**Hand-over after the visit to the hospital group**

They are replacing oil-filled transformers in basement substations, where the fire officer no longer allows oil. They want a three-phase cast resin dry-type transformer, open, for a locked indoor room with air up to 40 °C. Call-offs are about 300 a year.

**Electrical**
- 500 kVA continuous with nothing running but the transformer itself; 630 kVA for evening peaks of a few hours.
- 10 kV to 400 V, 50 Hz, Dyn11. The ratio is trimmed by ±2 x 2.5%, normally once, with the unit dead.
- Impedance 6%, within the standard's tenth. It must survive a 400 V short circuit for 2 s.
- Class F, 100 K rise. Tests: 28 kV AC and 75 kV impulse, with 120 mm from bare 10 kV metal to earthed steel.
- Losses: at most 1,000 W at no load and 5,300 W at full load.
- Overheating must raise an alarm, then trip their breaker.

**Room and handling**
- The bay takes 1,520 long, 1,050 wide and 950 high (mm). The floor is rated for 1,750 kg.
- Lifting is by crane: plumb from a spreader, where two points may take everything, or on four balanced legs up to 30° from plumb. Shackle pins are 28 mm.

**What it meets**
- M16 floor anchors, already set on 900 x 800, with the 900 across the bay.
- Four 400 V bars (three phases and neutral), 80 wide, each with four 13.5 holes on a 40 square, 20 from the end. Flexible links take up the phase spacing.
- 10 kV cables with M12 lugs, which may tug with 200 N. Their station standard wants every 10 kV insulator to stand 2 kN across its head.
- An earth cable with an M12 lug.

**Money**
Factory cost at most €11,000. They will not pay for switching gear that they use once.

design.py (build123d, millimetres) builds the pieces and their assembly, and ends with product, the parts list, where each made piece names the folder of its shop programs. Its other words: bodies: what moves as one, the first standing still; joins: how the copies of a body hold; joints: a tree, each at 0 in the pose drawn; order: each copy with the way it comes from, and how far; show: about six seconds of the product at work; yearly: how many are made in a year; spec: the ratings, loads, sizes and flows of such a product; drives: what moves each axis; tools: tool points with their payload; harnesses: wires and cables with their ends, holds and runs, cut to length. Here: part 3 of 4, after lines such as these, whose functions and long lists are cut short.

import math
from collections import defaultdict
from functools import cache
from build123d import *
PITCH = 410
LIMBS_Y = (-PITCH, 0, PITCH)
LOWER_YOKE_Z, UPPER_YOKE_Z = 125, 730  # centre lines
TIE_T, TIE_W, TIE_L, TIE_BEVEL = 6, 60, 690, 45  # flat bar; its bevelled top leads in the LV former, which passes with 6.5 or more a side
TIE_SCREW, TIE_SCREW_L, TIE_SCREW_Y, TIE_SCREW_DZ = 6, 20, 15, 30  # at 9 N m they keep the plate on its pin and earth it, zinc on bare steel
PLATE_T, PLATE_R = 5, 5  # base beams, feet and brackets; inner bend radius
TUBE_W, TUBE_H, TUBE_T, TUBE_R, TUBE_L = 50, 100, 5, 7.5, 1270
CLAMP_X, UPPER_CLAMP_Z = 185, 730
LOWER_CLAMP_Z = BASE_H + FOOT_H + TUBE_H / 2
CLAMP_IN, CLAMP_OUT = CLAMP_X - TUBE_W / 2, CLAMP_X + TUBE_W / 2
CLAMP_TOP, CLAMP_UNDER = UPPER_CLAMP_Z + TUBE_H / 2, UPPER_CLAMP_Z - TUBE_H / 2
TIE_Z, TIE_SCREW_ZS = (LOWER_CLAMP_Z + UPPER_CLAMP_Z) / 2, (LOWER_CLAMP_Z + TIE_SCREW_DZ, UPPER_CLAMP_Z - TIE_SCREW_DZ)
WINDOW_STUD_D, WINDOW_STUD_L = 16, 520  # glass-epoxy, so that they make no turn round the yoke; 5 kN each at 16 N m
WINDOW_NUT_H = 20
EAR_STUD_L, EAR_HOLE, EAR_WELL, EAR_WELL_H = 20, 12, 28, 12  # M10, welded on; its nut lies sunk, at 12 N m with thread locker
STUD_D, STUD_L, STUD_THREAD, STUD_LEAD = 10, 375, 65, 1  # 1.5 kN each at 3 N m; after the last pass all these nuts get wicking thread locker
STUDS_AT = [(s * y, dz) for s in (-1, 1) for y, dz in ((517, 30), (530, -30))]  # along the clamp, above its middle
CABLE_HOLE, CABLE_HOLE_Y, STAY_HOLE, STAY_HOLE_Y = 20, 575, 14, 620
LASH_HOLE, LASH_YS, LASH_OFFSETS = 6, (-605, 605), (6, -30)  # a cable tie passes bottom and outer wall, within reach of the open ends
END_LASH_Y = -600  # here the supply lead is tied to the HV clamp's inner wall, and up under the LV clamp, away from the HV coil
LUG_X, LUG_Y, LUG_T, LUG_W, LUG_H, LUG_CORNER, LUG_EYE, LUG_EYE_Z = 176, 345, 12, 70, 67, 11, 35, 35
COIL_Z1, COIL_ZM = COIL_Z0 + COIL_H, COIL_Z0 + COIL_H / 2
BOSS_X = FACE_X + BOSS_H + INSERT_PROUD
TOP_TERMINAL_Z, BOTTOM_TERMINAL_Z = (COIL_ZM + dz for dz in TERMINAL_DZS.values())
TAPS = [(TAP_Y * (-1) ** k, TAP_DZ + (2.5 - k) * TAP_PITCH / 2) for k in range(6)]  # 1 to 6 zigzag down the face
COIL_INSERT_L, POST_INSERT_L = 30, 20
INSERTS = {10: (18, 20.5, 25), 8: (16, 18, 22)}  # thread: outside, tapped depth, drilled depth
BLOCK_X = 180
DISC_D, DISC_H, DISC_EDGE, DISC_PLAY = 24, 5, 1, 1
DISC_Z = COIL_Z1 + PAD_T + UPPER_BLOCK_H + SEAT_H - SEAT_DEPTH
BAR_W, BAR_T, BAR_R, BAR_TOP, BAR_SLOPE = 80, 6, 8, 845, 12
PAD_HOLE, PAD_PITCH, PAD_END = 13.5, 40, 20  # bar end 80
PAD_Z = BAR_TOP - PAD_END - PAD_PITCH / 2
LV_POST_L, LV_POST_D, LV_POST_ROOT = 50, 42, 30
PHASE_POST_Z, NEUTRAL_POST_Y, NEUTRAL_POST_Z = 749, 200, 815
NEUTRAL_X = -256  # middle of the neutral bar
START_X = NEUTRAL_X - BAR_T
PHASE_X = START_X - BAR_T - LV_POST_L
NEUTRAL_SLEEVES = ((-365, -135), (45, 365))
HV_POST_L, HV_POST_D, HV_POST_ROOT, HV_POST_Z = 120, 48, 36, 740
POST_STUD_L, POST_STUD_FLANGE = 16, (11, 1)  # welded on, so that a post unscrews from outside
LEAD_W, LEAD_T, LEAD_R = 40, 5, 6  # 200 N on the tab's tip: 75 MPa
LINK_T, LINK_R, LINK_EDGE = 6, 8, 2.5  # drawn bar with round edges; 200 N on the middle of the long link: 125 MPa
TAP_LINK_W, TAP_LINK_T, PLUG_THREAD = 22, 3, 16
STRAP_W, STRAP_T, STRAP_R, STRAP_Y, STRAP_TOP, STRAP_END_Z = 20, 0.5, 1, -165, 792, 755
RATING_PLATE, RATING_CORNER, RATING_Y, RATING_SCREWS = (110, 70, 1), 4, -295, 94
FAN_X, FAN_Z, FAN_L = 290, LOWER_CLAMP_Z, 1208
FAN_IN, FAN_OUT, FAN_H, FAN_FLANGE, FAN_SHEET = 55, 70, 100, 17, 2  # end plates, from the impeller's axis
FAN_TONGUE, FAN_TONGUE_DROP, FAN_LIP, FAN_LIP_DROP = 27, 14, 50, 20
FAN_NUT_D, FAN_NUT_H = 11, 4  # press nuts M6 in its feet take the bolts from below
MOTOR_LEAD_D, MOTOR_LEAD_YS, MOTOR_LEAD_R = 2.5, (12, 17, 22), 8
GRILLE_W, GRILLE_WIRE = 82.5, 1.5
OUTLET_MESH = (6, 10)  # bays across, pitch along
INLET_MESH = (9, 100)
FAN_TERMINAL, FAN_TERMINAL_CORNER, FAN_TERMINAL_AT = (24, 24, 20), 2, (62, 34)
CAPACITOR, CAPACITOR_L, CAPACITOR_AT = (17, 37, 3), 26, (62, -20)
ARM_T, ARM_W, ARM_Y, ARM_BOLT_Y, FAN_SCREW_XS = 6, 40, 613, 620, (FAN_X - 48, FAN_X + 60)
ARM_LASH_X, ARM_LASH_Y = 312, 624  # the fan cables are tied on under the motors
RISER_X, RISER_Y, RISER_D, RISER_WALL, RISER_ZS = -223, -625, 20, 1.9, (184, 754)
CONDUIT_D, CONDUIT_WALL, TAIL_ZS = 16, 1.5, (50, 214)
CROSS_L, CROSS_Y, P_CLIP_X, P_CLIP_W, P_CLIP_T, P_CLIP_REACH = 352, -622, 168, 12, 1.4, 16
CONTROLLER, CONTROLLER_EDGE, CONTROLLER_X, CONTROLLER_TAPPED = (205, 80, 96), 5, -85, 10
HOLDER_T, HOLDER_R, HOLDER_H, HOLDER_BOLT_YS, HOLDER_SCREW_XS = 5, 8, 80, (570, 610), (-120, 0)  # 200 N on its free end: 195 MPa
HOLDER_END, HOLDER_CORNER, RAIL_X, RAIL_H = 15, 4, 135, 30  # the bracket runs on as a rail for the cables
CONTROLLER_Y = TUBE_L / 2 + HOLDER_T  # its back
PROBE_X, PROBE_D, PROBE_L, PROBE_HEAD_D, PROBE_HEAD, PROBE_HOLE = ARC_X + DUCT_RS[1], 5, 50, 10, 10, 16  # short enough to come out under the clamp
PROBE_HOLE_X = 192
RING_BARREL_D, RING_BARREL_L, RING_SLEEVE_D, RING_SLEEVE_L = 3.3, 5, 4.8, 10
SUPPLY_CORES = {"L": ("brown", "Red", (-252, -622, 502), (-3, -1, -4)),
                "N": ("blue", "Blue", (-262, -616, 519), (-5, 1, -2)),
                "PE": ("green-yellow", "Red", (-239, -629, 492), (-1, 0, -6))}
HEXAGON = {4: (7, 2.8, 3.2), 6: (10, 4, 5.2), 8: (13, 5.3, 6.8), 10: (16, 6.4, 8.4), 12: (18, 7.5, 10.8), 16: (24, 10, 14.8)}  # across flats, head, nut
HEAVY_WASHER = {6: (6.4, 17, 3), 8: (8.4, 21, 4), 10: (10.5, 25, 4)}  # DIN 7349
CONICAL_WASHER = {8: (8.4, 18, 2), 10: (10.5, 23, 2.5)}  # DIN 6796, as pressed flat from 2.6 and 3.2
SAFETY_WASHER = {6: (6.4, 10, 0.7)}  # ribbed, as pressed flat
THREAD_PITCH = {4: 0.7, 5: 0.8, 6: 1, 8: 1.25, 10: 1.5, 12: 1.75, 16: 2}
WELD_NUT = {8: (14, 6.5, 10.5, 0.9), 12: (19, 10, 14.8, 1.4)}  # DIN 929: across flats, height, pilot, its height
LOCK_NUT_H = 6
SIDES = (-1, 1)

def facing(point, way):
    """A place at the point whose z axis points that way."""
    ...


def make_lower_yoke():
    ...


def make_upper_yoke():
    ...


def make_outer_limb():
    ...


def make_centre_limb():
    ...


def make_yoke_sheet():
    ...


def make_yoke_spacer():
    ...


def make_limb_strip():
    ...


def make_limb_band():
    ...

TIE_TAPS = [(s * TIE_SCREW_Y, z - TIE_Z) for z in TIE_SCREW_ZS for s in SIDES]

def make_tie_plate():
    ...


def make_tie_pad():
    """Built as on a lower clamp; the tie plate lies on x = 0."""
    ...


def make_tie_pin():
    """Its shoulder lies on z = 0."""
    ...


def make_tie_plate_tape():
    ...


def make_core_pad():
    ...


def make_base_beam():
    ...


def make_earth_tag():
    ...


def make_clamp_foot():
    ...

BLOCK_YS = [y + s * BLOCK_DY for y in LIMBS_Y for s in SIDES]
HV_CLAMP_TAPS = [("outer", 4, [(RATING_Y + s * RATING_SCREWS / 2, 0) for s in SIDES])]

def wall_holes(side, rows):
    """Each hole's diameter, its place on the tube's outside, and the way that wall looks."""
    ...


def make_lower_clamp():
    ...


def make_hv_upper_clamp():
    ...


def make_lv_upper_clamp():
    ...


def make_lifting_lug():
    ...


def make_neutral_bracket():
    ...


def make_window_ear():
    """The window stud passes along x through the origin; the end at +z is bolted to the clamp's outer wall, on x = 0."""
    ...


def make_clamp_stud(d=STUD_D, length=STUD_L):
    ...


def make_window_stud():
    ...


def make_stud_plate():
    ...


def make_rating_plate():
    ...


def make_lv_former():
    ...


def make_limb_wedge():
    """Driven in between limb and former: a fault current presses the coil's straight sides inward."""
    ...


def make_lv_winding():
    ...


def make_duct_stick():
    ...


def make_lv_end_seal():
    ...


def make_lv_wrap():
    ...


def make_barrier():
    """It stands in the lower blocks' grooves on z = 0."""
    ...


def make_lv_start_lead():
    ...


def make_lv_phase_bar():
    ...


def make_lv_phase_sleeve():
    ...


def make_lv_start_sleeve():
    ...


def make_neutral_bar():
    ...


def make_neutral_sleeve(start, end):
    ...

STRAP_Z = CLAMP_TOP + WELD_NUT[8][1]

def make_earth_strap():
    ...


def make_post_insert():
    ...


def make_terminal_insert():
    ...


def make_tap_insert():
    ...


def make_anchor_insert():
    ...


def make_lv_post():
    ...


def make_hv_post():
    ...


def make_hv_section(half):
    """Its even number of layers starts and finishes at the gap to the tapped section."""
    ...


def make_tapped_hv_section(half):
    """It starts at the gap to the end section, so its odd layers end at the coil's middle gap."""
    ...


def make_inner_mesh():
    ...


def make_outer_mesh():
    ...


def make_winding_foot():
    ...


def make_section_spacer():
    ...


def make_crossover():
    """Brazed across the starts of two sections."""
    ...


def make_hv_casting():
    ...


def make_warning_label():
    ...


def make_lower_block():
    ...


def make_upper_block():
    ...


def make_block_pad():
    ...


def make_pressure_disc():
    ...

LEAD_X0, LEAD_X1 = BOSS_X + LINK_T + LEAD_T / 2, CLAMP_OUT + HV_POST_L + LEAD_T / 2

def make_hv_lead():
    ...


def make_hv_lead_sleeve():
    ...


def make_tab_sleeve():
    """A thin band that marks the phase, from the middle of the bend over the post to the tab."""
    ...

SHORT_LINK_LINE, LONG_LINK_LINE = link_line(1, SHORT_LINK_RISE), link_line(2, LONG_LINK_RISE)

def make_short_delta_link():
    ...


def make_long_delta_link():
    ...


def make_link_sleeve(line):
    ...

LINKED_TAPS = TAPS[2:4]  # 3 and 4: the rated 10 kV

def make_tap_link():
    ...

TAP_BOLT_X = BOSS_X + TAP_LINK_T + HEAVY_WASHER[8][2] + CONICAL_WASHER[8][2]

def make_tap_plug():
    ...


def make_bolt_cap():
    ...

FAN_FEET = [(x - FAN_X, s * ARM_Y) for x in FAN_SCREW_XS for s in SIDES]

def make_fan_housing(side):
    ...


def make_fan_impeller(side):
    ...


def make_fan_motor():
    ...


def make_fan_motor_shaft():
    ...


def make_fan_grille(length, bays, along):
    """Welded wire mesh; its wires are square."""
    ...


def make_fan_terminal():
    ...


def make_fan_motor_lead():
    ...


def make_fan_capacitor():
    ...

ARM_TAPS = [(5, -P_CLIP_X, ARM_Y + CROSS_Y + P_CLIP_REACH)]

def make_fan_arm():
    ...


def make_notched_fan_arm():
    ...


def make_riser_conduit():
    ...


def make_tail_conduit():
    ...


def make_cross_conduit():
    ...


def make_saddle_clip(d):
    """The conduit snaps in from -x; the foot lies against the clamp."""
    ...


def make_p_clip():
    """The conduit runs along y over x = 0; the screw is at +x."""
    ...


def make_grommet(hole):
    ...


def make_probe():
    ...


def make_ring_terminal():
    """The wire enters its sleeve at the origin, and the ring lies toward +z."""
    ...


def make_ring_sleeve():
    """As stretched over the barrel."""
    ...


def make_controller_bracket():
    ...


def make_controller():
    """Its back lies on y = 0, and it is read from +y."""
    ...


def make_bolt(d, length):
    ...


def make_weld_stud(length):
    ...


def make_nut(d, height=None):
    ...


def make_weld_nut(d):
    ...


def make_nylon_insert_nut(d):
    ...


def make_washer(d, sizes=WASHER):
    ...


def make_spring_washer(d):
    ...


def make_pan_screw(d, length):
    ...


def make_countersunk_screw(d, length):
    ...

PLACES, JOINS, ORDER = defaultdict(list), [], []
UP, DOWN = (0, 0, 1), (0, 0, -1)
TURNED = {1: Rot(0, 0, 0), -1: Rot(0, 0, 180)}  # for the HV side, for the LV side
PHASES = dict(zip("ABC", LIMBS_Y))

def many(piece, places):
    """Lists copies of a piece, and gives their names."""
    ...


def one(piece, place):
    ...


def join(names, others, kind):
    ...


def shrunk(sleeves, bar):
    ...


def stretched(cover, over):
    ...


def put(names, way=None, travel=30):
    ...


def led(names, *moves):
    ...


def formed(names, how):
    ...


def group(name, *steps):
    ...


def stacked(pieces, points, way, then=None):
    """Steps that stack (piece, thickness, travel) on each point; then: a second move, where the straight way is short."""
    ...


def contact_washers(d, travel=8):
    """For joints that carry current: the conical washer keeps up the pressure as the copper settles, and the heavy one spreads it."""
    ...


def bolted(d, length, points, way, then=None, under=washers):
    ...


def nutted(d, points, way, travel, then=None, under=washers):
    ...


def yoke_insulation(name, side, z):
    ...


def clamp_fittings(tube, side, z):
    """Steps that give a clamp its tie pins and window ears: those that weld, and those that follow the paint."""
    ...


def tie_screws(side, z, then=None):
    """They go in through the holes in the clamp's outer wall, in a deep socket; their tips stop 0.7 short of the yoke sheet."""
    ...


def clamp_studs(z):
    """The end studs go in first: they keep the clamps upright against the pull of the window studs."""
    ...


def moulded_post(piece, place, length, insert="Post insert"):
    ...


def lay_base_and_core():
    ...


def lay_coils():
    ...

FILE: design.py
def upper_clamp(tube, side):
    """Steps that give an upper clamp its lugs, pins, ears and pressure screws."""
    under = [facing((side * BLOCK_X, y, CLAMP_UNDER), DOWN) for y in BLOCK_YS]
    head = CLAMP_UNDER - (DISC_Z + DISC_H + HEXAGON[12][1])
    lugs = many("Lifting lug", [Pos(side * LUG_X, s * LUG_Y, CLAMP_TOP) for s in SIDES])
    nuts = many("Weld nut", under)
    locks = many("Lock nut", [place * Pos(0, 0, WELD_NUT[12][1]) for place in under])
    screws = many("Pressure screw", [place * Pos(0, 0, head) for place in under])
    join(lugs + nuts, tube, "weld")
    welded, fitted = clamp_fittings(tube, side, UPPER_CLAMP_Z)
    return [*welded, put(lugs, UP), put(nuts, DOWN), *fitted, put(locks, DOWN), put(screws, DOWN, 40)]


BRACKET_X = NEUTRAL_X + BAR_T / 2 + LV_POST_L


def lay_top_frame():
    upper_yoke = one("Upper yoke", Pos(0, 0, UPPER_YOKE_Z))
    join(upper_yoke, ["Outer limb-1", "Centre limb-1", "Outer limb-2"], "glue")  # friction in the laps, and the coat
    ORDER.append(put(upper_yoke, UP, 200))  # laced in book by book and coated afterwards
    for side, label in zip(SIDES, ("LV", "HV")):
        sheet, packing = yoke_insulation(f"upper {label} packing", side, UPPER_CLAMP_Z)
        join(sheet, upper_yoke, "glue")
        ORDER.append(put(packing, UP, 200))

    tube = one("LV upper clamp", Pos(-CLAMP_X, 0, UPPER_CLAMP_Z))
    brackets = many("Neutral bracket", [Pos(BRACKET_X + PLATE_T / 2, s * NEUTRAL_POST_Y, CLAMP_TOP) for s in SIDES])
    grommet = one("Cable grommet", facing((-CLAMP_OUT + TUBE_T / 2, -CABLE_HOLE_Y, UPPER_CLAMP_Z), (-1, 0, 0)))
    nut = one("Strap nut", Pos(-CLAMP_X, STRAP_Y, CLAMP_TOP))
    join([*brackets, nut], tube, "weld")
    join(grommet, tube, "snap")
    clamp = group("upper LV clamp", put(tube), put([*brackets, nut], UP), *upper_clamp(tube, -1), put(grommet, (-1, 0, 0)))
    ORDER.append(led(clamp, (-10, 0, 0), (0, 0, 250)))

    tube = one("HV upper clamp", Pos(CLAMP_X, 0, UPPER_CLAMP_Z))
    grommets = many("Probe grommet", [Pos(PROBE_HOLE_X, y, CLAMP_UNDER + TUBE_T / 2) for y in LIMBS_Y])
    studs = many("Weld stud", [facing((CLAMP_OUT, y, HV_POST_Z), (-1, 0, 0)) for y in LIMBS_Y])
    plate = one("Rating plate", Pos(CLAMP_OUT, RATING_Y, UPPER_CLAMP_Z))
    plate_screws = [(CLAMP_OUT + RATING_PLATE[2], RATING_Y + s * RATING_SCREWS / 2, UPPER_CLAMP_Z) for s in SIDES]
    join(studs, tube, "weld")  # by drawn arc
    join(grommets, tube, "snap")
    clamp = group("upper HV clamp", put(tube), put(studs, (1, 0, 0)), *upper_clamp(tube, 1), put(grommets, DOWN),
                  put(plate, (1, 0, 0)), *stacked([("Screw M4x6", 0, 20)], plate_screws, (1, 0, 0)))  # with thread locker
    ORDER.append(put(clamp, (1, 0, 0), 200))
    ORDER.append(put(one("Earth strap", Pos(0, STRAP_Y, 0)), UP, 100))  # the studs then pinch it between the sheets
    ORDER.extend(tie_screws(-1, TIE_SCREW_ZS[1], (0, 0, 200)))  # handed down between clamp and LV leads
    ORDER.extend(tie_screws(1, TIE_SCREW_ZS[1]))
    clamp_studs(UPPER_CLAMP_Z)
    ORDER.extend(bolted(8, 16, [(-CLAMP_X, STRAP_Y, STRAP_Z + STRAP_T)], UP))


def lay_probes():
    probes = many("Probe", [Pos(PROBE_X, y, COIL_Z1) for y in LIMBS_Y])
    for k, probe in enumerate(probes):
        join(probe, f"LV end seal-{2 * k + 2}", "glue")  # a bead of silicone
    ORDER.append(led(probes, (0, 0, PROBE_L + 1), (TUBE_W, 0, 0), (0, 0, 250)))


def lay_lv_bars():
    for y in LIMBS_Y:
        ORDER.append(put(moulded_post("LV post", facing((PHASE_X + BAR_T / 2, y, PHASE_POST_Z), (1, 0, 0)), LV_POST_L), UP, 130))
    ORDER.extend(bolted(10, 25, [(PHASE_X - BAR_T / 2, y, PHASE_POST_Z) for y in LIMBS_Y], (-1, 0, 0)))
    ORDER.extend(bolted(10, 25, [(START_X + BAR_T / 2, y, PHASE_POST_Z) for y in LIMBS_Y], (1, 0, 0), (0, 0, 120)))
    post_ys = [s * NEUTRAL_POST_Y for s in SIDES]
    for y in post_ys:
        ORDER.append(put(moulded_post("LV post", facing((BRACKET_X, y, NEUTRAL_POST_Z), (-1, 0, 0)), LV_POST_L), UP, 60))
    ORDER.extend(bolted(10, 25, [(BRACKET_X + PLATE_T, y, NEUTRAL_POST_Z) for y in post_ys], (1, 0, 0)))
    bar = one("Neutral bar", Pos(NEUTRAL_X, 0, PAD_Z))
    sleeves = [one(piece, Pos(NEUTRAL_X, sum(span) / 2, PAD_Z)) for piece, span in zip(("Short neutral sleeve", "Long neutral sleeve"), NEUTRAL_SLEEVES)]
    shrunk(sleeves, bar)
    ORDER.append(put(group("sleeved neutral bar", put(bar), formed(sleeves, "threaded")), UP, 120))
    ORDER.extend(bolted(10, 25, [(NEUTRAL_X - BAR_T / 2, y, NEUTRAL_POST_Z) for y in post_ys], (-1, 0, 0)))
    for s in SIDES:
        laps = [(y + s * PAD_PITCH / 2, PAD_Z + t * PAD_PITCH / 2) for y in LIMBS_Y for t in SIDES]
        ORDER.extend(stacked([contact_washers(10)[0], ("Bolt M10x35", 0, 37)], [(START_X - BAR_T / 2, y, z) for y, z in laps], (-1, 0, 0), (0, s * 60, 0)))
        ORDER.extend(nutted(10, [(NEUTRAL_X + BAR_T / 2, y, z) for y, z in laps], (1, 0, 0), 23, (0, s * 60, 0), contact_washers))


def lay_hv_links():
    first, second = (Vector(BOSS_X, y, COIL_ZM + dz) for y, dz in LINKED_TAPS)
    across = Plane((first + second) / 2, x_dir=first - second, z_dir=(1, 0, 0)).location
    ORDER.append(put(many("Tap link", [Pos(0, y, 0) * across for y in LIMBS_Y]), (1, 0, 0)))
    linked = [(y + dy, COIL_ZM + dz) for y in LIMBS_Y for dy, dz in LINKED_TAPS]
    ORDER.extend(bolted(8, 25, [(BOSS_X + TAP_LINK_T, y, z) for y, z in linked], (1, 0, 0), under=contact_washers))
    caps = many("Bolt cap", [facing((TAP_BOLT_X, y, z), (1, 0, 0)) for y, z in linked])
    for bolt_cap, bolt in zip(caps, ORDER[-1]["put"]):
        stretched(bolt_cap, bolt)
    ORDER.append(put(caps, (1, 0, 0)))
    idle = [(BOSS_X, y + dy, COIL_ZM + dz) for y in LIMBS_Y for dy, dz in TAPS if (dy, dz) not in LINKED_TAPS]
    ORDER.extend(stacked([("Tap plug", 0, 30)], idle, (1, 0, 0)))
    for size, top, bottom in (("Short", "B", "A"), ("Short", "C", "B"), ("Long", "A", "C")):
        way = (0, PHASES[bottom] - PHASES[top], BOTTOM_TERMINAL_Z - TOP_TERMINAL_Z)
        place = Plane((BOSS_X + LINK_T / 2, PHASES[top], TOP_TERMINAL_Z), x_dir=way, z_dir=(1, 0, 0)).location
        link, cover = one(f"{size} delta link", place), one(f"{size} link sleeve", place)
        shrunk(cover, link)
        ORDER.append(put(group(f"link {top} to {bottom}", put(link), formed(cover, "threaded")), (1, 0, 0), 120))
    for phase, y in PHASES.items():
        insulator = moulded_post(f"HV post {phase}", facing((CLAMP_OUT, y, HV_POST_Z), (1, 0, 0)), HV_POST_L, "Anchor insert")
        ORDER.append(put(insulator, (1, 0, 0)))  # screwed onto its stud, with thread locker
        lead = one("HV lead", Pos(0, y, 0))
        covers = [one(f"{piece} {phase}", Pos(0, y, 0)) for piece in ("HV sleeve", "Tab sleeve")]
        shrunk(covers, lead)
        ORDER.append(put(group(f"HV lead {phase}", put(lead), formed(covers, "threaded")), (1, 0, 0), 120))
    ORDER.extend(bolted(10, 30, [(BOSS_X + LINK_T, y, BOTTOM_TERMINAL_Z) for y in LIMBS_Y], (1, 0, 0), under=contact_washers))
    ORDER.extend(bolted(10, 35, [(LEAD_X0 + LEAD_T / 2, y, TOP_TERMINAL_Z) for y in LIMBS_Y], (1, 0, 0), under=contact_washers))
    ORDER.extend(bolted(10, 25, [(LEAD_X1 + LEAD_T / 2, y, HV_POST_Z) for y in LIMBS_Y], (1, 0, 0), (0, 60, 0)))


ARM_UNDER = FAN_Z - FAN_H / 2 - ARM_T
CROSS_Z = ARM_UNDER - P_CLIP_T - CONDUIT_D / 2
FAN_FRONT = -FAN_L / 2 - FAN_SHEET


def lay_fan_arms():
    arm_z = ARM_UNDER + ARM_T / 2
    arms = [one("Notched fan arm", Pos(0, -ARM_Y, arm_z)),
            *many("Fan arm", [Pos(0, 0, arm_z) * turn * Pos(0, -ARM_Y, 0) for turn in (Rot(0, 180, 0), Rot(180, 0, 0), Rot(0, 0, 180))])]
    ORDER.append(put(arms, DOWN))
    for t in SIDES:
        ORDER.extend(stacked([("Bolt M8x25", 0, 30)], [(s * CLAMP_X, t * ARM_BOLT_Y, ARM_UNDER) for s in SIDES], DOWN))
        ORDER.extend(nutted(8, [(s * CLAMP_X, t * ARM_BOLT_Y, ARM_UNDER + ARM_T + TUBE_T) for s in SIDES], UP, 20, (0, t * 40, 0)))


def lay_fans():
    for side, label in zip(SIDES, ("LV", "HV")):
        at = Pos(side * FAN_X, 0, FAN_Z)
        motor = at * facing((0, FAN_FRONT, 0), (0, -1, 0))
        unit = [one(f"{label} fan housing", at), one(f"{label} fan impeller", at), one("Fan motor", motor), one("Fan motor shaft", motor),
                one("Fan outlet grille", at * Pos(side * (GRILLE_W / 2 - FAN_IN), 0, FAN_H / 2)),
                one("Fan inlet grille", at * Pos(side * FAN_LIP, 0, (GRILLE_W - FAN_H) / 2) * Rot(0, side * 90, 0)),
                one("Fan terminal", at * Pos(side * FAN_TERMINAL_AT[0], FAN_FRONT, FAN_TERMINAL_AT[1])),
                *many("Fan motor lead", [at * Pos(0, FAN_FRONT - y, 0) * TURNED[side] for y in MOTOR_LEAD_YS]),
                one("Fan capacitor", at * Pos(side * CAPACITOR_AT[0], -FAN_L / 2, CAPACITOR_AT[1]) * TURNED[-1])]
        ORDER.append(put(unit, (side, 0, 0), 260))
        ORDER.extend(bolted(6, 16, [(side * (FAN_X + x), y, ARM_UNDER) for x, y in FAN_FEET], DOWN))


def lay_cross_conduit():
    cross = one("Cross conduit", facing((-CROSS_L / 2, CROSS_Y, CROSS_Z), (1, 0, 0)))
    clips = many("P-clip", [Plane((s * P_CLIP_X, CROSS_Y, ARM_UNDER), x_dir=(0, 1, 0), z_dir=DOWN).location for s in SIDES])
    join(clips, cross, "clamp")
    ORDER.append(put(group("clipped conduit", put(cross), *(put(clip, (s, 0, 0)) for clip, s in zip(clips, SIDES))), DOWN))
    # The clips' screws are set with thread locker, as the nylon settles under them.
    ORDER.extend(stacked([("Screw M5x8", 0, 20)], [(s * P_CLIP_X, CROSS_Y + P_CLIP_REACH, ARM_UNDER - 2 * P_CLIP_T) for s in SIDES], DOWN))


def lay_riser():
    saddles = []
    for d, z in ((RISER_D, UPPER_CLAMP_Z), (CONDUIT_D, LOWER_CLAMP_Z)):
        saddles.append(one(f"Saddle clip {d}", Pos(RISER_X, RISER_Y, z)))
        screw = stacked([("Screw M4x20", 0, 45)], [(RISER_X + d / 2, RISER_Y, z)], (-1, 0, 0))
        ORDER.extend([put(saddles[-1], (-1, 0, 0)), *screw])
        ORDER.extend(stacked([("Nylon-insert nut M4", 0, 16)], [(-CLAMP_OUT + TUBE_T, RISER_Y, z)], (1, 0, 0), (0, -30, 0)))
    riser, tail = one("Riser conduit", Pos(RISER_X, RISER_Y, RISER_ZS[0])), one("Tail conduit", Pos(RISER_X, RISER_Y, TAIL_ZS[0]))
    join(tail, riser, "glue")  # solvent cement
    for saddle, pipe in zip(saddles, (riser, tail)):
        join(saddle, pipe, "snap")
    ORDER.append(put(group("riser", put(riser), put(tail, DOWN, 40)), (-1, 0, 0)))


def lay_controller():
    ORDER.append(put(one("Controller bracket", Pos(0, 0, UPPER_CLAMP_Z)), (0, 1, 0), 100))
    ORDER.extend(stacked([("Bolt M6x20", 0, 25)], [(-CLAMP_IN + HOLDER_T, y, UPPER_CLAMP_Z) for y in HOLDER_BOLT_YS], (1, 0, 0), (0, 0, 120)))
    for y in HOLDER_BOLT_YS:
        ORDER.extend(nutted(6, [(-CLAMP_IN - TUBE_T, y, UPPER_CLAMP_Z)], (-1, 0, 0), 14, (0, 80, 0)))
    ORDER.append(put(one("Controller", Pos(CONTROLLER_X, CONTROLLER_Y, UPPER_CLAMP_Z)), (0, 1, 0)))
    ORDER.extend(bolted(6, 16, [(x, CONTROLLER_Y - HOLDER_T, UPPER_CLAMP_Z) for x in HOLDER_SCREW_XS], (0, -1, 0), (0, 0, 120)))


def lay_supply_rings():
    for net, (_, colour, at, way) in SUPPLY_CORES.items():
        ring, cover = one("Ring terminal", facing(at, way)), one(f"{colour} ring sleeve", facing(at, way))
        stretched(cover, ring)
        ORDER.append(put(group(f"{net} ring", put(ring), put(cover, -Vector(way).normalized(), RING_SLEEVE_L)), Vector(way).normalized(), RING_SLEEVE_L))


lay_base_and_core()
lay_coils()
lay_top_frame()
lay_probes()
lay_lv_bars()
lay_hv_links()
lay_riser()
lay_fan_arms()
lay_cross_conduit()
lay_fans()
lay_controller()
lay_supply_rings()


def placed(piece, shape):
    return [place * shape for place in PLACES[piece]]


if __name__ == "__main__":
    assembly = Compound(children=[
        *placed("Base beam", make_base_beam()),  # Base beam
        *placed("Earth tag", make_earth_tag()),  # Earth tag
        *placed("Core pad", make_core_pad()),  # Core pad
        *placed("Clamp foot", make_clamp_foot()),  # Clamp foot
        *placed("Lower clamp", make_lower_clamp()),  # Lower clamp
        *placed("LV upper clamp", make_lv_upper_clamp()),  # LV upper clamp
        *placed("HV upper clamp", make_hv_upper_clamp()),  # HV upper clamp
        *placed("Lifting lug", make_lifting_lug()),  # Lifting lug
        *placed("Neutral bracket", make_neutral_bracket()),  # Neutral bracket
        *placed("Clamp stud", make_clamp_stud()),  # Clamp stud
        *placed("Stud plate", make_stud_plate()),  # Stud plate
        *placed("Tie plate", make_tie_plate()),  # Tie plate
        *placed("Tie plate tape", make_tie_plate_tape()),  # Tie plate tape
        *placed("Tie pad", make_tie_pad()),  # Tie pad
        *placed("Tie pin", make_tie_pin()),  # Tie pin
        *placed("Tie screw", make_bolt(TIE_SCREW, TIE_SCREW_L)),  # Tie screw
        *placed("Window ear", make_window_ear()),  # Window ear
        *placed("Window stud", make_window_stud()),  # Window stud
        *placed("Window washer", make_washer(WINDOW_STUD_D)),  # Window washer
        *placed("Window nut", make_nut(WINDOW_STUD_D, height=WINDOW_NUT_H)),  # Window nut
        *placed("Ear stud", make_weld_stud(EAR_STUD_L)),  # Ear stud
        *placed("Rating plate", make_rating_plate()),  # Rating plate
        *placed("Lower yoke", make_lower_yoke()),  # Lower yoke
        *placed("Outer limb", make_outer_limb()),  # Outer limb
        *placed("Centre limb", make_centre_limb()),  # Centre limb
        *placed("Upper yoke", make_upper_yoke()),  # Upper yoke
        *placed("Yoke sheet", make_yoke_sheet()),  # Yoke sheet
        *placed("Yoke spacer", make_yoke_spacer()),  # Yoke spacer
        *placed("Limb strip", make_limb_strip()),  # Limb strip
        *placed("Limb band", make_limb_band()),  # Limb band
        *placed("Limb wedge", make_limb_wedge()),  # Limb wedge
        *placed("Earth strap", make_earth_strap()),  # Earth strap
        *placed("Strap nut", make_weld_nut(8)),  # Strap nut
        *placed("LV former", make_lv_former()),  # LV former
        *placed("LV winding", make_lv_winding()),  # LV winding
        *placed("Duct stick", make_duct_stick()),  # Duct stick
        *placed("LV end seal", make_lv_end_seal()),  # LV end seal
        *placed("LV wrap", make_lv_wrap()),  # LV wrap
        *placed("Barrier", make_barrier()),  # Barrier
        *placed("HV casting", make_hv_casting()),  # HV casting
        *placed("Upper HV section", make_hv_section(1)),  # Upper HV section
        *placed("Lower HV section", make_hv_section(-1)),  # Lower HV section
        *placed("Upper tapped HV section", make_tapped_hv_section(1)),  # Upper tapped HV section
        *placed("Lower tapped HV section", make_tapped_hv_section(-1)),  # Lower tapped HV section
        *placed("Inner mesh", make_inner_mesh()),  # Inner mesh
        *placed("Outer mesh", make_outer_mesh()),  # Outer mesh
        *placed("Winding foot", make_winding_foot()),  # Winding foot
        *placed("Section spacer", make_section_spacer()),  # Section spacer
        *placed("Crossover", make_crossover()),  # Crossover
        *placed("Terminal insert", make_terminal_insert()),  # Terminal insert
        *placed("Tap insert", make_tap_insert()),  # Tap insert
        *placed("Warning label", make_warning_label()),  # Warning label
        *placed("Lower block", make_lower_block()),  # Lower block
        *placed("Upper block", make_upper_block()),  # Upper block
        *placed("Block pad", make_block_pad()),  # Block pad
        *placed("Pressure disc", make_pressure_disc()),  # Pressure disc
        *placed("Pressure screw", make_bolt(12, 25)),  # Pressure screw
        *placed("Weld nut", make_weld_nut(12)),  # Weld nut

        *placed("Lock nut", make_nut(12, height=LOCK_NUT_H)),  # Lock nut
        *placed("LV start lead", make_lv_start_lead()),  # LV start lead
        *placed("LV phase bar", make_lv_phase_bar()),  # LV phase bar
        *placed("Neutral bar", make_neutral_bar()),  # Neutral bar
        *placed("LV post", make_lv_post()),  # LV post
        *placed("Post insert", make_post_insert()),  # Post insert
        *placed("LV start sleeve", make_lv_start_sleeve()),  # LV start sleeve
        *placed("LV sleeve A", make_lv_phase_sleeve()),  # LV sleeve A
        *placed("LV sleeve B", make_lv_phase_sleeve()),  # LV sleeve B
        *placed("LV sleeve C", make_lv_phase_sleeve()),  # LV sleeve C
        *placed("Short neutral sleeve", make_neutral_sleeve(*NEUTRAL_SLEEVES[0])),  # Short neutral sleeve
        *placed("Long neutral sleeve", make_neutral_sleeve(*NEUTRAL_SLEEVES[1])),  # Long neutral sleeve
        *placed("HV post A", make_hv_post()),  # HV post A
        *placed("HV post B", make_hv_post()),  # HV post B
        *placed("HV post C", make_hv_post()),  # HV post C
        *placed("Anchor insert", make_anchor_insert()),  # Anchor insert
        *placed("Weld stud", make_weld_stud(POST_STUD_L)),  # Weld stud
        *placed("HV lead", make_hv_lead()),  # HV lead
        *placed("HV sleeve A", make_hv_lead_sleeve()),  # HV sleeve A
        *placed("HV sleeve B", make_hv_lead_sleeve()),  # HV sleeve B
        *placed("HV sleeve C", make_hv_lead_sleeve()),  # HV sleeve C
        *placed("Tab sleeve A", make_tab_sleeve()),  # Tab sleeve A
        *placed("Tab sleeve B", make_tab_sleeve()),  # Tab sleeve B
        *placed("Tab sleeve C", make_tab_sleeve()),  # Tab sleeve C
        *placed("Short delta link", make_short_delta_link()),  # Short delta link
        *placed("Long delta link", make_long_delta_link()),  # Long delta link
        *placed("Short link sleeve", make_link_sleeve(SHORT_LINK_LINE)),  # Short link sleeve
        *placed("Long link sleeve", make_link_sleeve(LONG_LINK_LINE)),  # Long link sleeve
        *placed("Tap link", make_tap_link()),  # Tap link
        *placed("Tap plug", make_tap_plug()),  # Tap plug
        *placed("Bolt cap", make_bolt_cap()),  # Bolt cap
        *placed("Fan arm", make_fan_arm()),  # Fan arm
        *placed("Notched fan arm", make_notched_fan_arm()),  # Notched fan arm
        *placed("LV fan housing", make_fan_housing(-1)),  # LV fan housing
        *placed("HV fan housing", make_fan_housing(1)),  # HV fan housing
        *placed("LV fan impeller", make_fan_impeller(-1)),  # LV fan impeller
        *placed("HV fan impeller", make_fan_impeller(1)),  # HV fan impeller
        *placed("Fan motor", make_fan_motor()),  # Fan motor
        *placed("Fan motor shaft", make_fan_motor_shaft()),  # Fan motor shaft
        *placed("Fan outlet grille", make_fan_grille(FAN_L + 2 * FAN_FLANGE, *OUTLET_MESH)),  # Fan outlet grille
        *placed("Fan inlet grille", make_fan_grille(FAN_L, *INLET_MESH)),  # Fan inlet grille
        *placed("Fan terminal", make_fan_terminal()),  # Fan terminal
        *placed("Fan motor lead", make_fan_motor_lead()),  # Fan motor lead
        *placed("Fan capacitor", make_fan_capacitor()),  # Fan capacitor
        *placed("Riser conduit", make_riser_conduit()),  # Riser conduit
        *placed("Tail conduit", make_tail_conduit()),  # Tail conduit
        *placed("Cross conduit", make_cross_conduit()),  # Cross conduit
        *placed("Saddle clip 20", make_saddle_clip(RISER_D)),  # Saddle clip 20
        *placed("Saddle clip 16", make_saddle_clip(CONDUIT_D)),  # Saddle clip 16
        *placed("P-clip", make_p_clip()),  # P-clip
        *placed("Cable grommet", make_grommet(CABLE_HOLE)),  # Cable grommet
        *placed("Probe grommet", make_grommet(PROBE_HOLE)),  # Probe grommet
        *placed("Probe", make_probe()),  # Probe
        *placed("Controller bracket", make_controller_bracket()),  # Controller bracket
        *placed("Controller", make_controller()),  # Controller
        *placed("Ring terminal", make_ring_terminal()),  # Ring terminal
        *placed("Red ring sleeve", make_ring_sleeve()),  # Red ring sleeve
        *placed("Blue ring sleeve", make_ring_sleeve()),  # Blue ring sleeve
        *placed("Earth bolt", make_bolt(12, 30)),  # Earth bolt
        *placed("Bolt M12x35", make_bolt(12, 35)),  # Bolt M12x35
        *placed("Bolt M10x35", make_bolt(10, 35)),  # Bolt M10x35
        *placed("Bolt M10x30", make_bolt(10, 30)),  # Bolt M10x30
        *placed("Bolt M10x25", make_bolt(10, 25)),  # Bolt M10x25
        *placed("Bolt M8x25", make_bolt(8, 25)),  # Bolt M8x25
        *placed("Bolt M8x16", make_bolt(8, 16)),  # Bolt M8x16
        *placed("Bolt M6x20", make_bolt(6, 20)),  # Bolt M6x20
        *placed("Bolt M6x16", make_bolt(6, 16)),  # Bolt M6x16
        *placed("Screw M5x8", make_pan_screw(5, 8)),  # Screw M5x8
        *placed("Screw M4x20", make_countersunk_screw(4, 20)),  # Screw M4x20
        *placed("Screw M4x6", make_pan_screw(4, 6)),  # Screw M4x6
        *placed("Nut M12", make_nut(12)),  # Nut M12
        *placed("Nut M10", make_nut(10)),  # Nut M10
        *placed("Nut M8", make_nut(8)),  # Nut M8
        *placed("Nut M6", make_nut(6)),  # Nut M6
        *placed("Nylon-insert nut M4", make_nylon_insert_nut(4)),  # Nylon-insert nut M4
        *placed("Washer M12", make_washer(12)),  # Washer M12
        *placed("Washer M10", make_washer(10)),  # Washer M10
        *placed("Washer M8", make_washer(8)),  # Washer M8
        *placed("Washer M6", make_washer(6)),  # Washer M6
        *placed("Heavy washer M10", make_washer(10, HEAVY_WASHER)),  # Heavy washer M10
        *placed("Heavy washer M8", make_washer(8, HEAVY_WASHER)),  # Heavy washer M8
        *placed("Heavy washer M6", make_washer(6, HEAVY_WASHER)),  # Heavy washer M6
        *placed("Safety washer M6", make_washer(6, SAFETY_WASHER)),  # Safety washer M6
        *placed("Conical washer M10", make_washer(10, CONICAL_WASHER)),  # Conical washer M10
        *placed("Conical washer M8", make_washer(8, CONICAL_WASHER)),  # Conical washer M8
        *placed("Spring washer M12", make_spring_washer(12)),  # Spring washer M12
        *placed("Spring washer M10", make_spring_washer(10)),  # Spring washer M10
        *placed("Spring washer M8", make_spring_washer(8)),  # Spring washer M8
        *placed("Spring washer M6", make_spring_washer(6)),  # Spring washer M6
    ])


# ======== Product

def thread(d, start, end, male=False):
    return {"male": male, "d": d, "pitch": THREAD_PITCH[d], "from": list(start), "to": list(end)}


def fan_nuts(side):
    return [thread(6, (side * x, y, -FAN_H / 2), (side * x, y, FAN_SHEET + FAN_NUT_H - FAN_H / 2)) for x, y in FAN_FEET]


def made(material, finish, *names, **more):
    return {name: {"folder": name.lower().replace(" ", "_"), "material": material, "finish": finish, **more} for name in names}


def bought(name, sold_as, material, finish, grams, **more):
    return {name: {"bought": sold_as, "material": material, "finish": finish, "grams": grams, **more}}


STEEL, STRONG_STEEL, COPPER, GLASS_CLOTH = "mild steel S235", "structural steel S355", "copper ETP", "insulation winding"
BLACK, RED, WHITE = "#17161a paint", "#c0141e plastic", "#e9e5e0 plastic"
PHASE_COLOURS = {"A": "#e2c21c plastic", "B": "#22a5a0 plastic", "C": "#d03848 plastic"}
FAN = "cross-flow transformer fan 80 x 1200, 230 V 80 W, 1400 rpm, 900 m3/h, capacitor motor with thermal cut-out"

PIECES = {
    **made("grain-oriented electrical steel", "#625c68 paint", "Lower yoke", "Upper yoke", "Outer limb", "Centre limb"),
    **made("G10 laminate", "#d8c08a plastic", "Yoke sheet", "Limb strip", "Limb wedge", "Core pad", "Window ear"),
    **made("G10 laminate", "#d8c08a plastic", "Winding foot", "Section spacer"),
    **made("pultruded GRP", WHITE, "Yoke spacer"),
    **made(GLASS_CLOTH, WHITE, "Limb band", "Tie plate tape", "LV former", "Outer mesh"),
    **made(STEEL, BLACK, "Base beam", "Clamp foot", "Neutral bracket"),
    **made(STRONG_STEEL, BLACK, "HV upper clamp", threads=[thread(d, at, at - out * TUBE_T) for d, at, out in wall_holes(1, HV_CLAMP_TAPS)]),
    **made(STRONG_STEEL, BLACK, "Fan arm", "Notched fan arm", threads=[thread(d, (x, y, ARM_T / 2), (x, y, -ARM_T / 2)) for d, x, y in ARM_TAPS]),
    **made(STRONG_STEEL, BLACK, "Lower clamp", "LV upper clamp", "Stud plate", "Tie pad", "Lifting lug", "Controller bracket"),
    **made(STRONG_STEEL, "zinc steel", "Tie plate", threads=[thread(TIE_SCREW, (TIE_T, y, z), (0, y, z)) for y, z in TIE_TAPS]),
    **made("steel C45", "zinc steel", "Pressure disc", "Tie pin"),
    **made("steel C45", "zinc steel", "Clamp stud",
           threads=[thread(STUD_D, (0, 0, s * STUD_L / 2), (0, 0, s * (STUD_L / 2 - STUD_THREAD)), male=True) for s in SIDES]),
    **made("aluminium 5052-H32", "aluminium", "Rating plate"),
    **made("aluminium 5052-H32", "#34322e paint", "Earth tag"),
    **made("copper winding", "copper", "LV winding", "Upper HV section", "Lower HV section", "Upper tapped HV section", "Lower tapped HV section"),
    **made("pultruded GRP", RED, "Duct stick"),
    **made(GLASS_CLOTH, RED, "LV wrap", "Inner mesh"),
    **made(GLASS_CLOTH, "clear", "Barrier"),  # rolled from polyester film
    **made("cast epoxy", RED, "HV casting", "LV end seal", "Lower block", "Upper block", "LV post"),
    **made("brass C360", "brass", "Terminal insert", "Anchor insert", threads=[thread(10, (0, 0, 0), (0, 0, -INSERTS[10][1]))]),
    **made("brass C360", "brass", "Tap insert", threads=[thread(8, (0, 0, 0), (0, 0, -INSERTS[8][1]))]),
    **made("brass C360", "brass", "Post insert", threads=[thread(10, (0, 0, 0), (0, 0, -POST_INSERT_L))]),
    **made(COPPER, "copper", "Crossover", "Earth strap"),
    **made(COPPER, "tin", "LV start lead", "LV phase bar", "Neutral bar", "HV lead", "Short delta link", "Long delta link", "Tap link"),  # half-hard
    **made("silicone", "#e0a8a4 rubber", "Block pad"),
    **made("polyester film", "#d9a520 plastic", "Warning label"),
    **made("PVC", WHITE, "Riser conduit", "Tail conduit", "Cross conduit"),
    **bought("LV start sleeve", "heat-shrink busbar sleeve 1 kV, 70/35 x 170", "polyolefin rubber", "black plastic", 35),
    **bought("Short neutral sleeve", "heat-shrink busbar sleeve 1 kV, 70/35 x 230", "polyolefin rubber", "black plastic", 45),
    **bought("Long neutral sleeve", "heat-shrink busbar sleeve 1 kV, 70/35 x 320", "polyolefin rubber", "black plastic", 65),
    **bought("Short link sleeve", "heat-shrink busbar sleeve 10 kV, 30/12 x 455, wall 2.5", "polyolefin rubber", RED, 82),
    **bought("Long link sleeve", "heat-shrink busbar sleeve 10 kV, 30/12 x 895, wall 2.5", "polyolefin rubber", RED, 162),
    **bought("Window stud", "insulating threaded rod M16 x 520, glass-epoxy G11", "glass epoxy", "#d8c08a plastic", 172,
             threads=[thread(WINDOW_STUD_D, (0, 0, -WINDOW_STUD_L / 2), (0, 0, WINDOW_STUD_L / 2), male=True)]),
    **bought("Window nut", "insulating hexagon nut M16, 20 high, glass-epoxy G11", "glass epoxy", "#d8c08a plastic", 12,
             threads=[thread(WINDOW_STUD_D, (0, 0, 0), (0, 0, WINDOW_NUT_H))]),
    **bought("Window washer", "insulating washer M16, 17 x 30 x 3, glass-epoxy G11", "glass epoxy", "#d8c08a plastic", 2.7),
    **bought("Tap plug", "insulating screw plug M8, glass-filled nylon, 130 C", "PA6-GF30", RED, 8,
             threads=[thread(8, (0, 0, 0), (0, 0, -PLUG_THREAD), male=True)]),
    **bought("Bolt cap", "insulating cap for hexagon head M8", "silicone", RED, 3),
    **bought("LV fan housing", FAN, "aluminium", "aluminium", 1750, threads=fan_nuts(-1)),
    **bought("HV fan housing", FAN, "aluminium", "aluminium", 1750, threads=fan_nuts(1)),
    **bought("LV fan impeller", FAN, "aluminium", "aluminium", 820),
    **bought("HV fan impeller", FAN, "aluminium", "aluminium", 820),
    **bought("Fan motor", FAN, "steel shells with copper", "#9a9ca2 paint", 1200),
    **bought("Fan motor shaft", FAN, "steel", "steel", 25),
    **bought("Fan outlet grille", FAN, "zinc steel", "zinc steel", 260),
    **bought("Fan inlet grille", FAN, "zinc steel", "zinc steel", 180),
    **bought("Fan terminal", FAN, "PA6 V0", "black plastic", 15),
    **bought("Fan motor lead", FAN, "PVC", WHITE, 0.5),
    **bought("Fan capacitor", FAN, "PBT", "black plastic", 25),
    **bought("Saddle clip 20", "conduit snap clip 20 mm", "PVC", WHITE, 3),
    **bought("Saddle clip 16", "conduit snap clip 16 mm", "PVC", WHITE, 3),
    **bought("P-clip", "nylon P-clip 16 mm, 12 wide, M5, black", "PA6", "black plastic", 1.6),
    **bought("Cable grommet", "rubber grommet for a 20 mm hole, 20 x 15, 5 mm panel", "rubber", "black rubber", 2),
    **bought("Probe grommet", "rubber grommet for a 16 mm hole, 16 x 11, 5 mm panel", "rubber", "black rubber", 1),
    **bought("Probe", "temperature probe Pt100, 5 x 50, glass-epoxy body proof to 5 kV, three-wire lead, 180 C", "glass epoxy", "#d8c08a plastic", 4),
    **bought("Controller", "transformer temperature controller 230 V 8 W, three Pt100 inputs, fused fan output 5 A, alarm and trip contacts",
             "steel case", "#2a2830 paint", 1400,
             threads=[thread(6, (x - CONTROLLER_X, 0, 0), (x - CONTROLLER_X, CONTROLLER_TAPPED, 0)) for x in HOLDER_SCREW_XS]),
    **bought("Ring terminal", "bare crimp ring terminal M8, 0.5-1.5 mm2", "copper, tinned", "tin", 0.7),
    **bought("Red ring sleeve", "soft push-on sleeve for a 3.3 barrel, 10 long, red", "silicone", "#d82030 plastic", 0.1),
    **bought("Blue ring sleeve", "soft push-on sleeve for a 3.3 barrel, 10 long, blue", "silicone", "#2a6ad8 plastic", 0.1),
    **bought("Weld nut", "hexagon weld nut DIN 929 M12", "steel", BLACK, 15, threads=[thread(12, (0, 0, -WELD_NUT[12][3]), (0, 0, WELD_NUT[12][1]))]),
    **bought("Strap nut", "hexagon weld nut DIN 929 M8", "steel", BLACK, 5, threads=[thread(8, (0, 0, -WELD_NUT[8][3]), (0, 0, WELD_NUT[8][1]))]),
    **bought("Weld stud", "weld stud M10 x 16, ISO 13918 PS, steel 4.8", "steel", "steel", 9,
             threads=[thread(10, (0, 0, -POST_STUD_FLANGE[1]), (0, 0, -POST_STUD_L), male=True)]),
    **bought("Ear stud", "weld stud M10 x 20, ISO 13918 PS, steel 4.8", "steel", "steel", 11,
             threads=[thread(10, (0, 0, -POST_STUD_FLANGE[1]), (0, 0, -EAR_STUD_L), male=True)]),
    "Nylon-insert nut M4": {"bought": "ISO10511 M4"},
    "Lock nut": {"bought": "ISO4035 M12"},
    "Pressure screw": {"bought": "ISO4017 M12x25"},
    "Tie screw": {"bought": f"ISO4017 M{TIE_SCREW}x{TIE_SCREW_L}"},
    **bought("Safety washer M6", "ribbed safety lock washer M6, 6.4 x 10 x 0.7", "spring steel", "zinc steel", 0.25),
    "Earth bolt": {"bought": "ISO4017 M12x30", "finish": "brass"},
    "Screw M4x6": {"bought": "ISO7045 M4x6"},
    "Screw M5x8": {"bought": "ISO7045 M5x8"},
    "Screw M4x20": {"bought": "ISO10642 M4x20"},
    **{name: {"bought": f"{standard} {name.split()[-1]}"} for name in PLACES
       for kind, standard in (("Bolt M", "ISO4017"), ("Nut M", "ISO4032"), ("Washer M", "ISO7089")) if name.startswith(kind)},
}
for d, grams in ((6, 0.8), (8, 1.6), (10, 2.6), (12, 3.8)):
    PIECES |= bought(f"Spring washer M{d}", f"spring lock washer M{d}, DIN 127 B", "zinc steel", "zinc steel", grams)
for d, grams in ((6, 4.6), (8, 9), (10, 12.7)):
    PIECES |= bought(f"Heavy washer M{d}", f"heavy plain washer M{d}, DIN 7349", "zinc steel", "zinc steel", grams)
for d, grams in ((8, 3.1), (10, 6.5)):
    PIECES |= bought(f"Conical washer M{d}", f"conical spring washer M{d}, DIN 6796", "spring steel", "zinc steel", grams)
for phase, colour in PHASE_COLOURS.items():
    PIECES |= made("cast epoxy", colour, f"HV post {phase}", folder="hv_post")
    PIECES |= bought(f"LV sleeve {phase}", f"heat-shrink busbar sleeve 1 kV, 70/35 x 240, phase {phase}", "polyolefin rubber", colour, 48)
    PIECES |= bought(f"HV sleeve {phase}", f"heat-shrink busbar sleeve 10 kV, 40/16 x 120, wall 2.5, phase {phase}", "polyolefin rubber", colour, 33)
    PIECES |= bought(f"Tab sleeve {phase}", f"heat-shrink marking sleeve, 40/16 x 30, phase {phase}", "polyolefin rubber", colour, 3)

# Supplies and what they reach:
#   10 kV, 28.9 A from the switchgear: HV tabs, leads, delta links, windings, tap links.
#   400 V, 722 A to the load: foil windings, phase bars, neutral bar.
#   230 V, 0.8 A from the station's auxiliaries, fused 6 A: the black lead to the controller.
#   Controller: fan output by the white lead to the LV fan and on to the HV fan; three Pt100 inputs;
#   alarm and trip contacts by a second white lead to the switchgear.
CONTROLLER_END, SOCKETS_Y, OUTLETS_X = CONTROLLER_X + CONTROLLER[0] / 2, CONTROLLER_Y + CONTROLLER[1] / 2, -CLAMP_X + 7
FAN_WIRES_Y = FAN_FRONT - FAN_TERMINAL[1] / 2
FAN_WIRES_X, FAN_WIRES_Z = FAN_X + FAN_TERMINAL_AT[0], FAN_Z + FAN_TERMINAL_AT[1]
POWER_Z, CONTACTS_Z, OUTPUT_Z, INPUTS_Z, INPUTS_PITCH = 695, 696, 708, 715, 20  # where the cables leave the controller
LOW_STUD_Y, LOW_STUD_Z = STUDS_AT[1][0], UPPER_CLAMP_Z + STUDS_AT[1][1]
STUD_TIE_XS, RISER_TIE_X, RISER_TIE_ZS, JACKET_END_Z = (125, 50, -43, -130), RISER_X - 15.5, (640, 555), 532
LOOP_TIE_AT = [RISER_X - 2, RISER_Y - 14, 710]  # the supply lead's spare length is looped up the riser


def mains_cores(live, amps):
    return [[live, "1", "1", "brown", amps], ["N", "2", "2", "blue", amps], ["PE", "3", "3", "green-yellow", 0]]


def fan_end(side, number, dx):
    return {"on": f"Fan terminal-{number}", "by": "ferrule", "pitch": 5, "row": [0, 1, 0], "out": DOWN,
            "at": [side * (FAN_WIRES_X + dx), FAN_WIRES_Y, FAN_WIRES_Z - FAN_TERMINAL[2] / 2]}


def tied(copy, at, along):
    return {"tie": copy, "at": at, "along": along}


DUCT_X, DUCT_Z = CLAMP_OUT - TUBE_T - 6, CLAMP_UNDER + TUBE_T + 6  # the upper clamps serve as cable ducts
ALONG_X, ALONG_Y = (1, 0, 0), (0, 1, 0)

HARNESSES = [
    {"name": "Control",
     "ends": {"power": {"on": "Controller-1", "by": "lead", "at": [CONTROLLER_END, SOCKETS_Y, POWER_Z], "out": ALONG_X},
              "contacts": {"on": "Controller-1", "by": "lead", "at": [OUTLETS_X, CONTROLLER_Y, CONTACTS_Z], "out": [0, -1, 0]},
              "output": {"on": "Controller-1", "by": "lead", "at": [OUTLETS_X, CONTROLLER_Y, OUTPUT_Z], "out": [0, -1, 0]},
              **{f"input {phase}": {"on": "Controller-1", "by": "M8 3", "keyed": "phase colour", "fitted_in_place": True,
                                    "at": [CONTROLLER_END, SOCKETS_Y, INPUTS_Z + k * INPUTS_PITCH], "out": ALONG_X} for k, phase in enumerate(PHASES)},
              **{f"probe {phase}": {"on": f"Probe-{k + 1}", "by": "lead", "at": [PROBE_X, y, COIL_Z1 + PROBE_HEAD], "out": UP}
                 for k, (phase, y) in enumerate(PHASES.items())},
              "LV fan": fan_end(-1, 1, 6), "fan link": fan_end(-1, 1, -4), "HV fan": fan_end(1, 2, 6),
              "mains": {"by": "strip", "at": [RISER_TIE_X, RISER_Y, JACKET_END_Z], "along": DOWN},
              **{f"{net} ring": {"drawn": f"Ring terminal-{n}", "by": "ring M8", "out": list(-Vector(way).normalized()),
                                 "at": list(Vector(at) + Vector(way).normalized() * (RING_SLEEVE_L - RING_BARREL_L))}
                 for n, (net, (_, _, at, way)) in enumerate(SUPPLY_CORES.items(), 1)},
              "switchgear": {"by": "open", "at": [-256, -636, 522], "out": [0.7, 0.4, 0.6]}},
     "holds": {"rail": tied("Controller bracket-1", [RAIL_X - 12, CONTROLLER_Y + 5, UPPER_CLAMP_Z], ALONG_X),
               "LV arm": tied("Notched fan arm-1", [-ARM_LASH_X, -ARM_LASH_Y - 3, ARM_UNDER - 5.5], ALONG_X),
               "HV arm": tied("Fan arm-1", [ARM_LASH_X, -ARM_LASH_Y - 5, ARM_UNDER - 3], ALONG_X),
               "HV far": tied("HV upper clamp-1", [DUCT_X, LASH_YS[1], DUCT_Z], ALONG_Y),
               "HV near": tied("HV upper clamp-1", [DUCT_X, LASH_YS[0], DUCT_Z - 2], ALONG_Y),
               "HV end": tied("HV upper clamp-1", [CLAMP_IN - 4, END_LASH_Y, DUCT_Z + 2], ALONG_Y),
               # No ties here: the cables lie loose on the clamps' floors, and fork just outside the grommet.
               "LV far": {"at": [-DUCT_X, TUBE_L / 2 - 65, DUCT_Z], "along": ALONG_Y},
               **{f"branch {phase}": {"at": [DUCT_X, y + 68, DUCT_Z], "along": ALONG_Y} for phase, y in PHASES.items()},
               "fork": {"at": [-CLAMP_OUT - 4, -CABLE_HOLE_Y, UPPER_CLAMP_Z], "along": [-1, -0.3, 0]},
               **{f"stud {n}": tied("Clamp stud-6", [x, LOW_STUD_Y - 3, LOW_STUD_Z - 7.5], ALONG_X) for n, x in enumerate(STUD_TIE_XS, 1)},
               "LV end": tied("LV upper clamp-1", [-DUCT_X, END_LASH_Y, CLAMP_UNDER - 3], ALONG_Y),
               "loop": tied("Riser conduit-1", LOOP_TIE_AT, UP),
               **{f"riser {n}": tied("Riser conduit-1", [RISER_TIE_X, RISER_Y, z], DOWN) for n, z in enumerate(RISER_TIE_ZS, 1)}},
     # Where a run turns round a clamp's sawn end, it wears a black glass-silicone sleeve
     "runs": [["power", 120, "rail"], {"via": ["rail", 125, [160, 654, 722], [192, 638, 702], "HV far"], "cover": "sleeve"},
              *([f"input {phase}", length, "rail"] for phase, length in zip(PHASES, (88, 88, 92))),
              ["HV far", 128, "branch C", PITCH + 1, "branch B", PITCH + 1, "branch A", 264, "HV near"],
              *([f"probe {phase}", 150, [PROBE_HOLE_X, y, 690], [194, y + 25, 705], f"branch {phase}"] for phase, y in PHASES.items()),
              # A tie on each side keeps the loop round the HV clamp's end off its edges.
              {"via": ["HV near", 142, [198, -632, 697], [174, -654, 706], [148, -634, 700], "HV end"], "cover": "sleeve"},
              ["HV end", 90, [153, -555, 693], "stud 1", 76, "stud 2", 94, "stud 3", 88, "stud 4", 120, [-160, -538, 674], [-192, -555, 675], "LV end"],
              {"via": ["LV end", 76, [-212, -636, 682], "loop"], "cover": "sleeve"},
              ["loop", 150, [-237, -620, 734], [-243, -600, 708], "riser 1"],
              ["riser 1", 86, "riser 2", 23, "mains"],
              *({"via": ["mains", length, f"{net} ring"], "cover": "white sleeve"} for net, length in zip(SUPPLY_CORES, (40, 37, 47))),
              ["contacts", 78, "LV far"], ["output", 81, "LV far"],
              ["LV far", 1166, [-DUCT_X, -PITCH, DUCT_Z], [-186, -545, 728], "fork", 120, [-238, -590, 705], "riser 1"], ["riser 2", 43, "switchgear"],
              ["fork", 882, [-234, -584, 748], [-231, -603, 769], [RISER_X, RISER_Y, 752], [RISER_X, RISER_Y, 400], [RISER_X, RISER_Y, 50], [-245, RISER_Y, 26],
               [-272, RISER_Y, 52], "LV arm", 135, [-364, -628, 72], [-370, -620, 110], "LV fan"],
              ["fan link", 139, [-368, -612, 110], [-364, -622, 72], "LV arm", 633, [-265, -612, 62], [RISER_X, -608, 60], [-CROSS_L / 2, CROSS_Y, 63],
               [CROSS_L / 2, CROSS_Y, 63], "HV arm", 135, [364, -628, 72], [370, -620, 110], "HV fan"]],
     "wires": [[net, f"mains.{n}", f"{net} ring.1", f"0.75 mm2 {colour} silicone", amps] for net, n, _, colour, amps in mains_cores("L", 0.8)],
     "cables": [{"kind": "3x0.75 black silicone cable", "d": 5.7, "from": "mains", "to": "power", "cores": mains_cores("L", 0.8)},
                {"kind": "3x0.75 white silicone cable", "d": 5.7, "from": "output", "to": "LV fan", "cores": mains_cores("FANS", 0.7)},
                {"kind": "3x0.75 white silicone cable", "d": 5.7, "from": "fan link", "to": "HV fan", "cores": mains_cores("FANS", 0.35)},
                {"kind": "3x0.5 white silicone cable", "d": 5, "from": "contacts", "to": "switchgear",
                 "cores": [["COMMON", "1", "1", "black", 1], ["ALARM", "2", "2", "white", 0.5], ["TRIP", "3", "3", "red", 1]]},
                *({"kind": "3x0.14 screened PTFE cable", "d": 3.2, "from": f"probe {phase}", "to": f"input {phase}",
                   "cores": [[f"PT{phase}{n}", str(n), str(n), colour, 0.001] for n, colour in enumerate(("white", "red", "red"), 1)]} for phase in PHASES)]},
]

FANS = {"LV": (-1, 1), "HV": (1, 2)}  # side, number of its motor
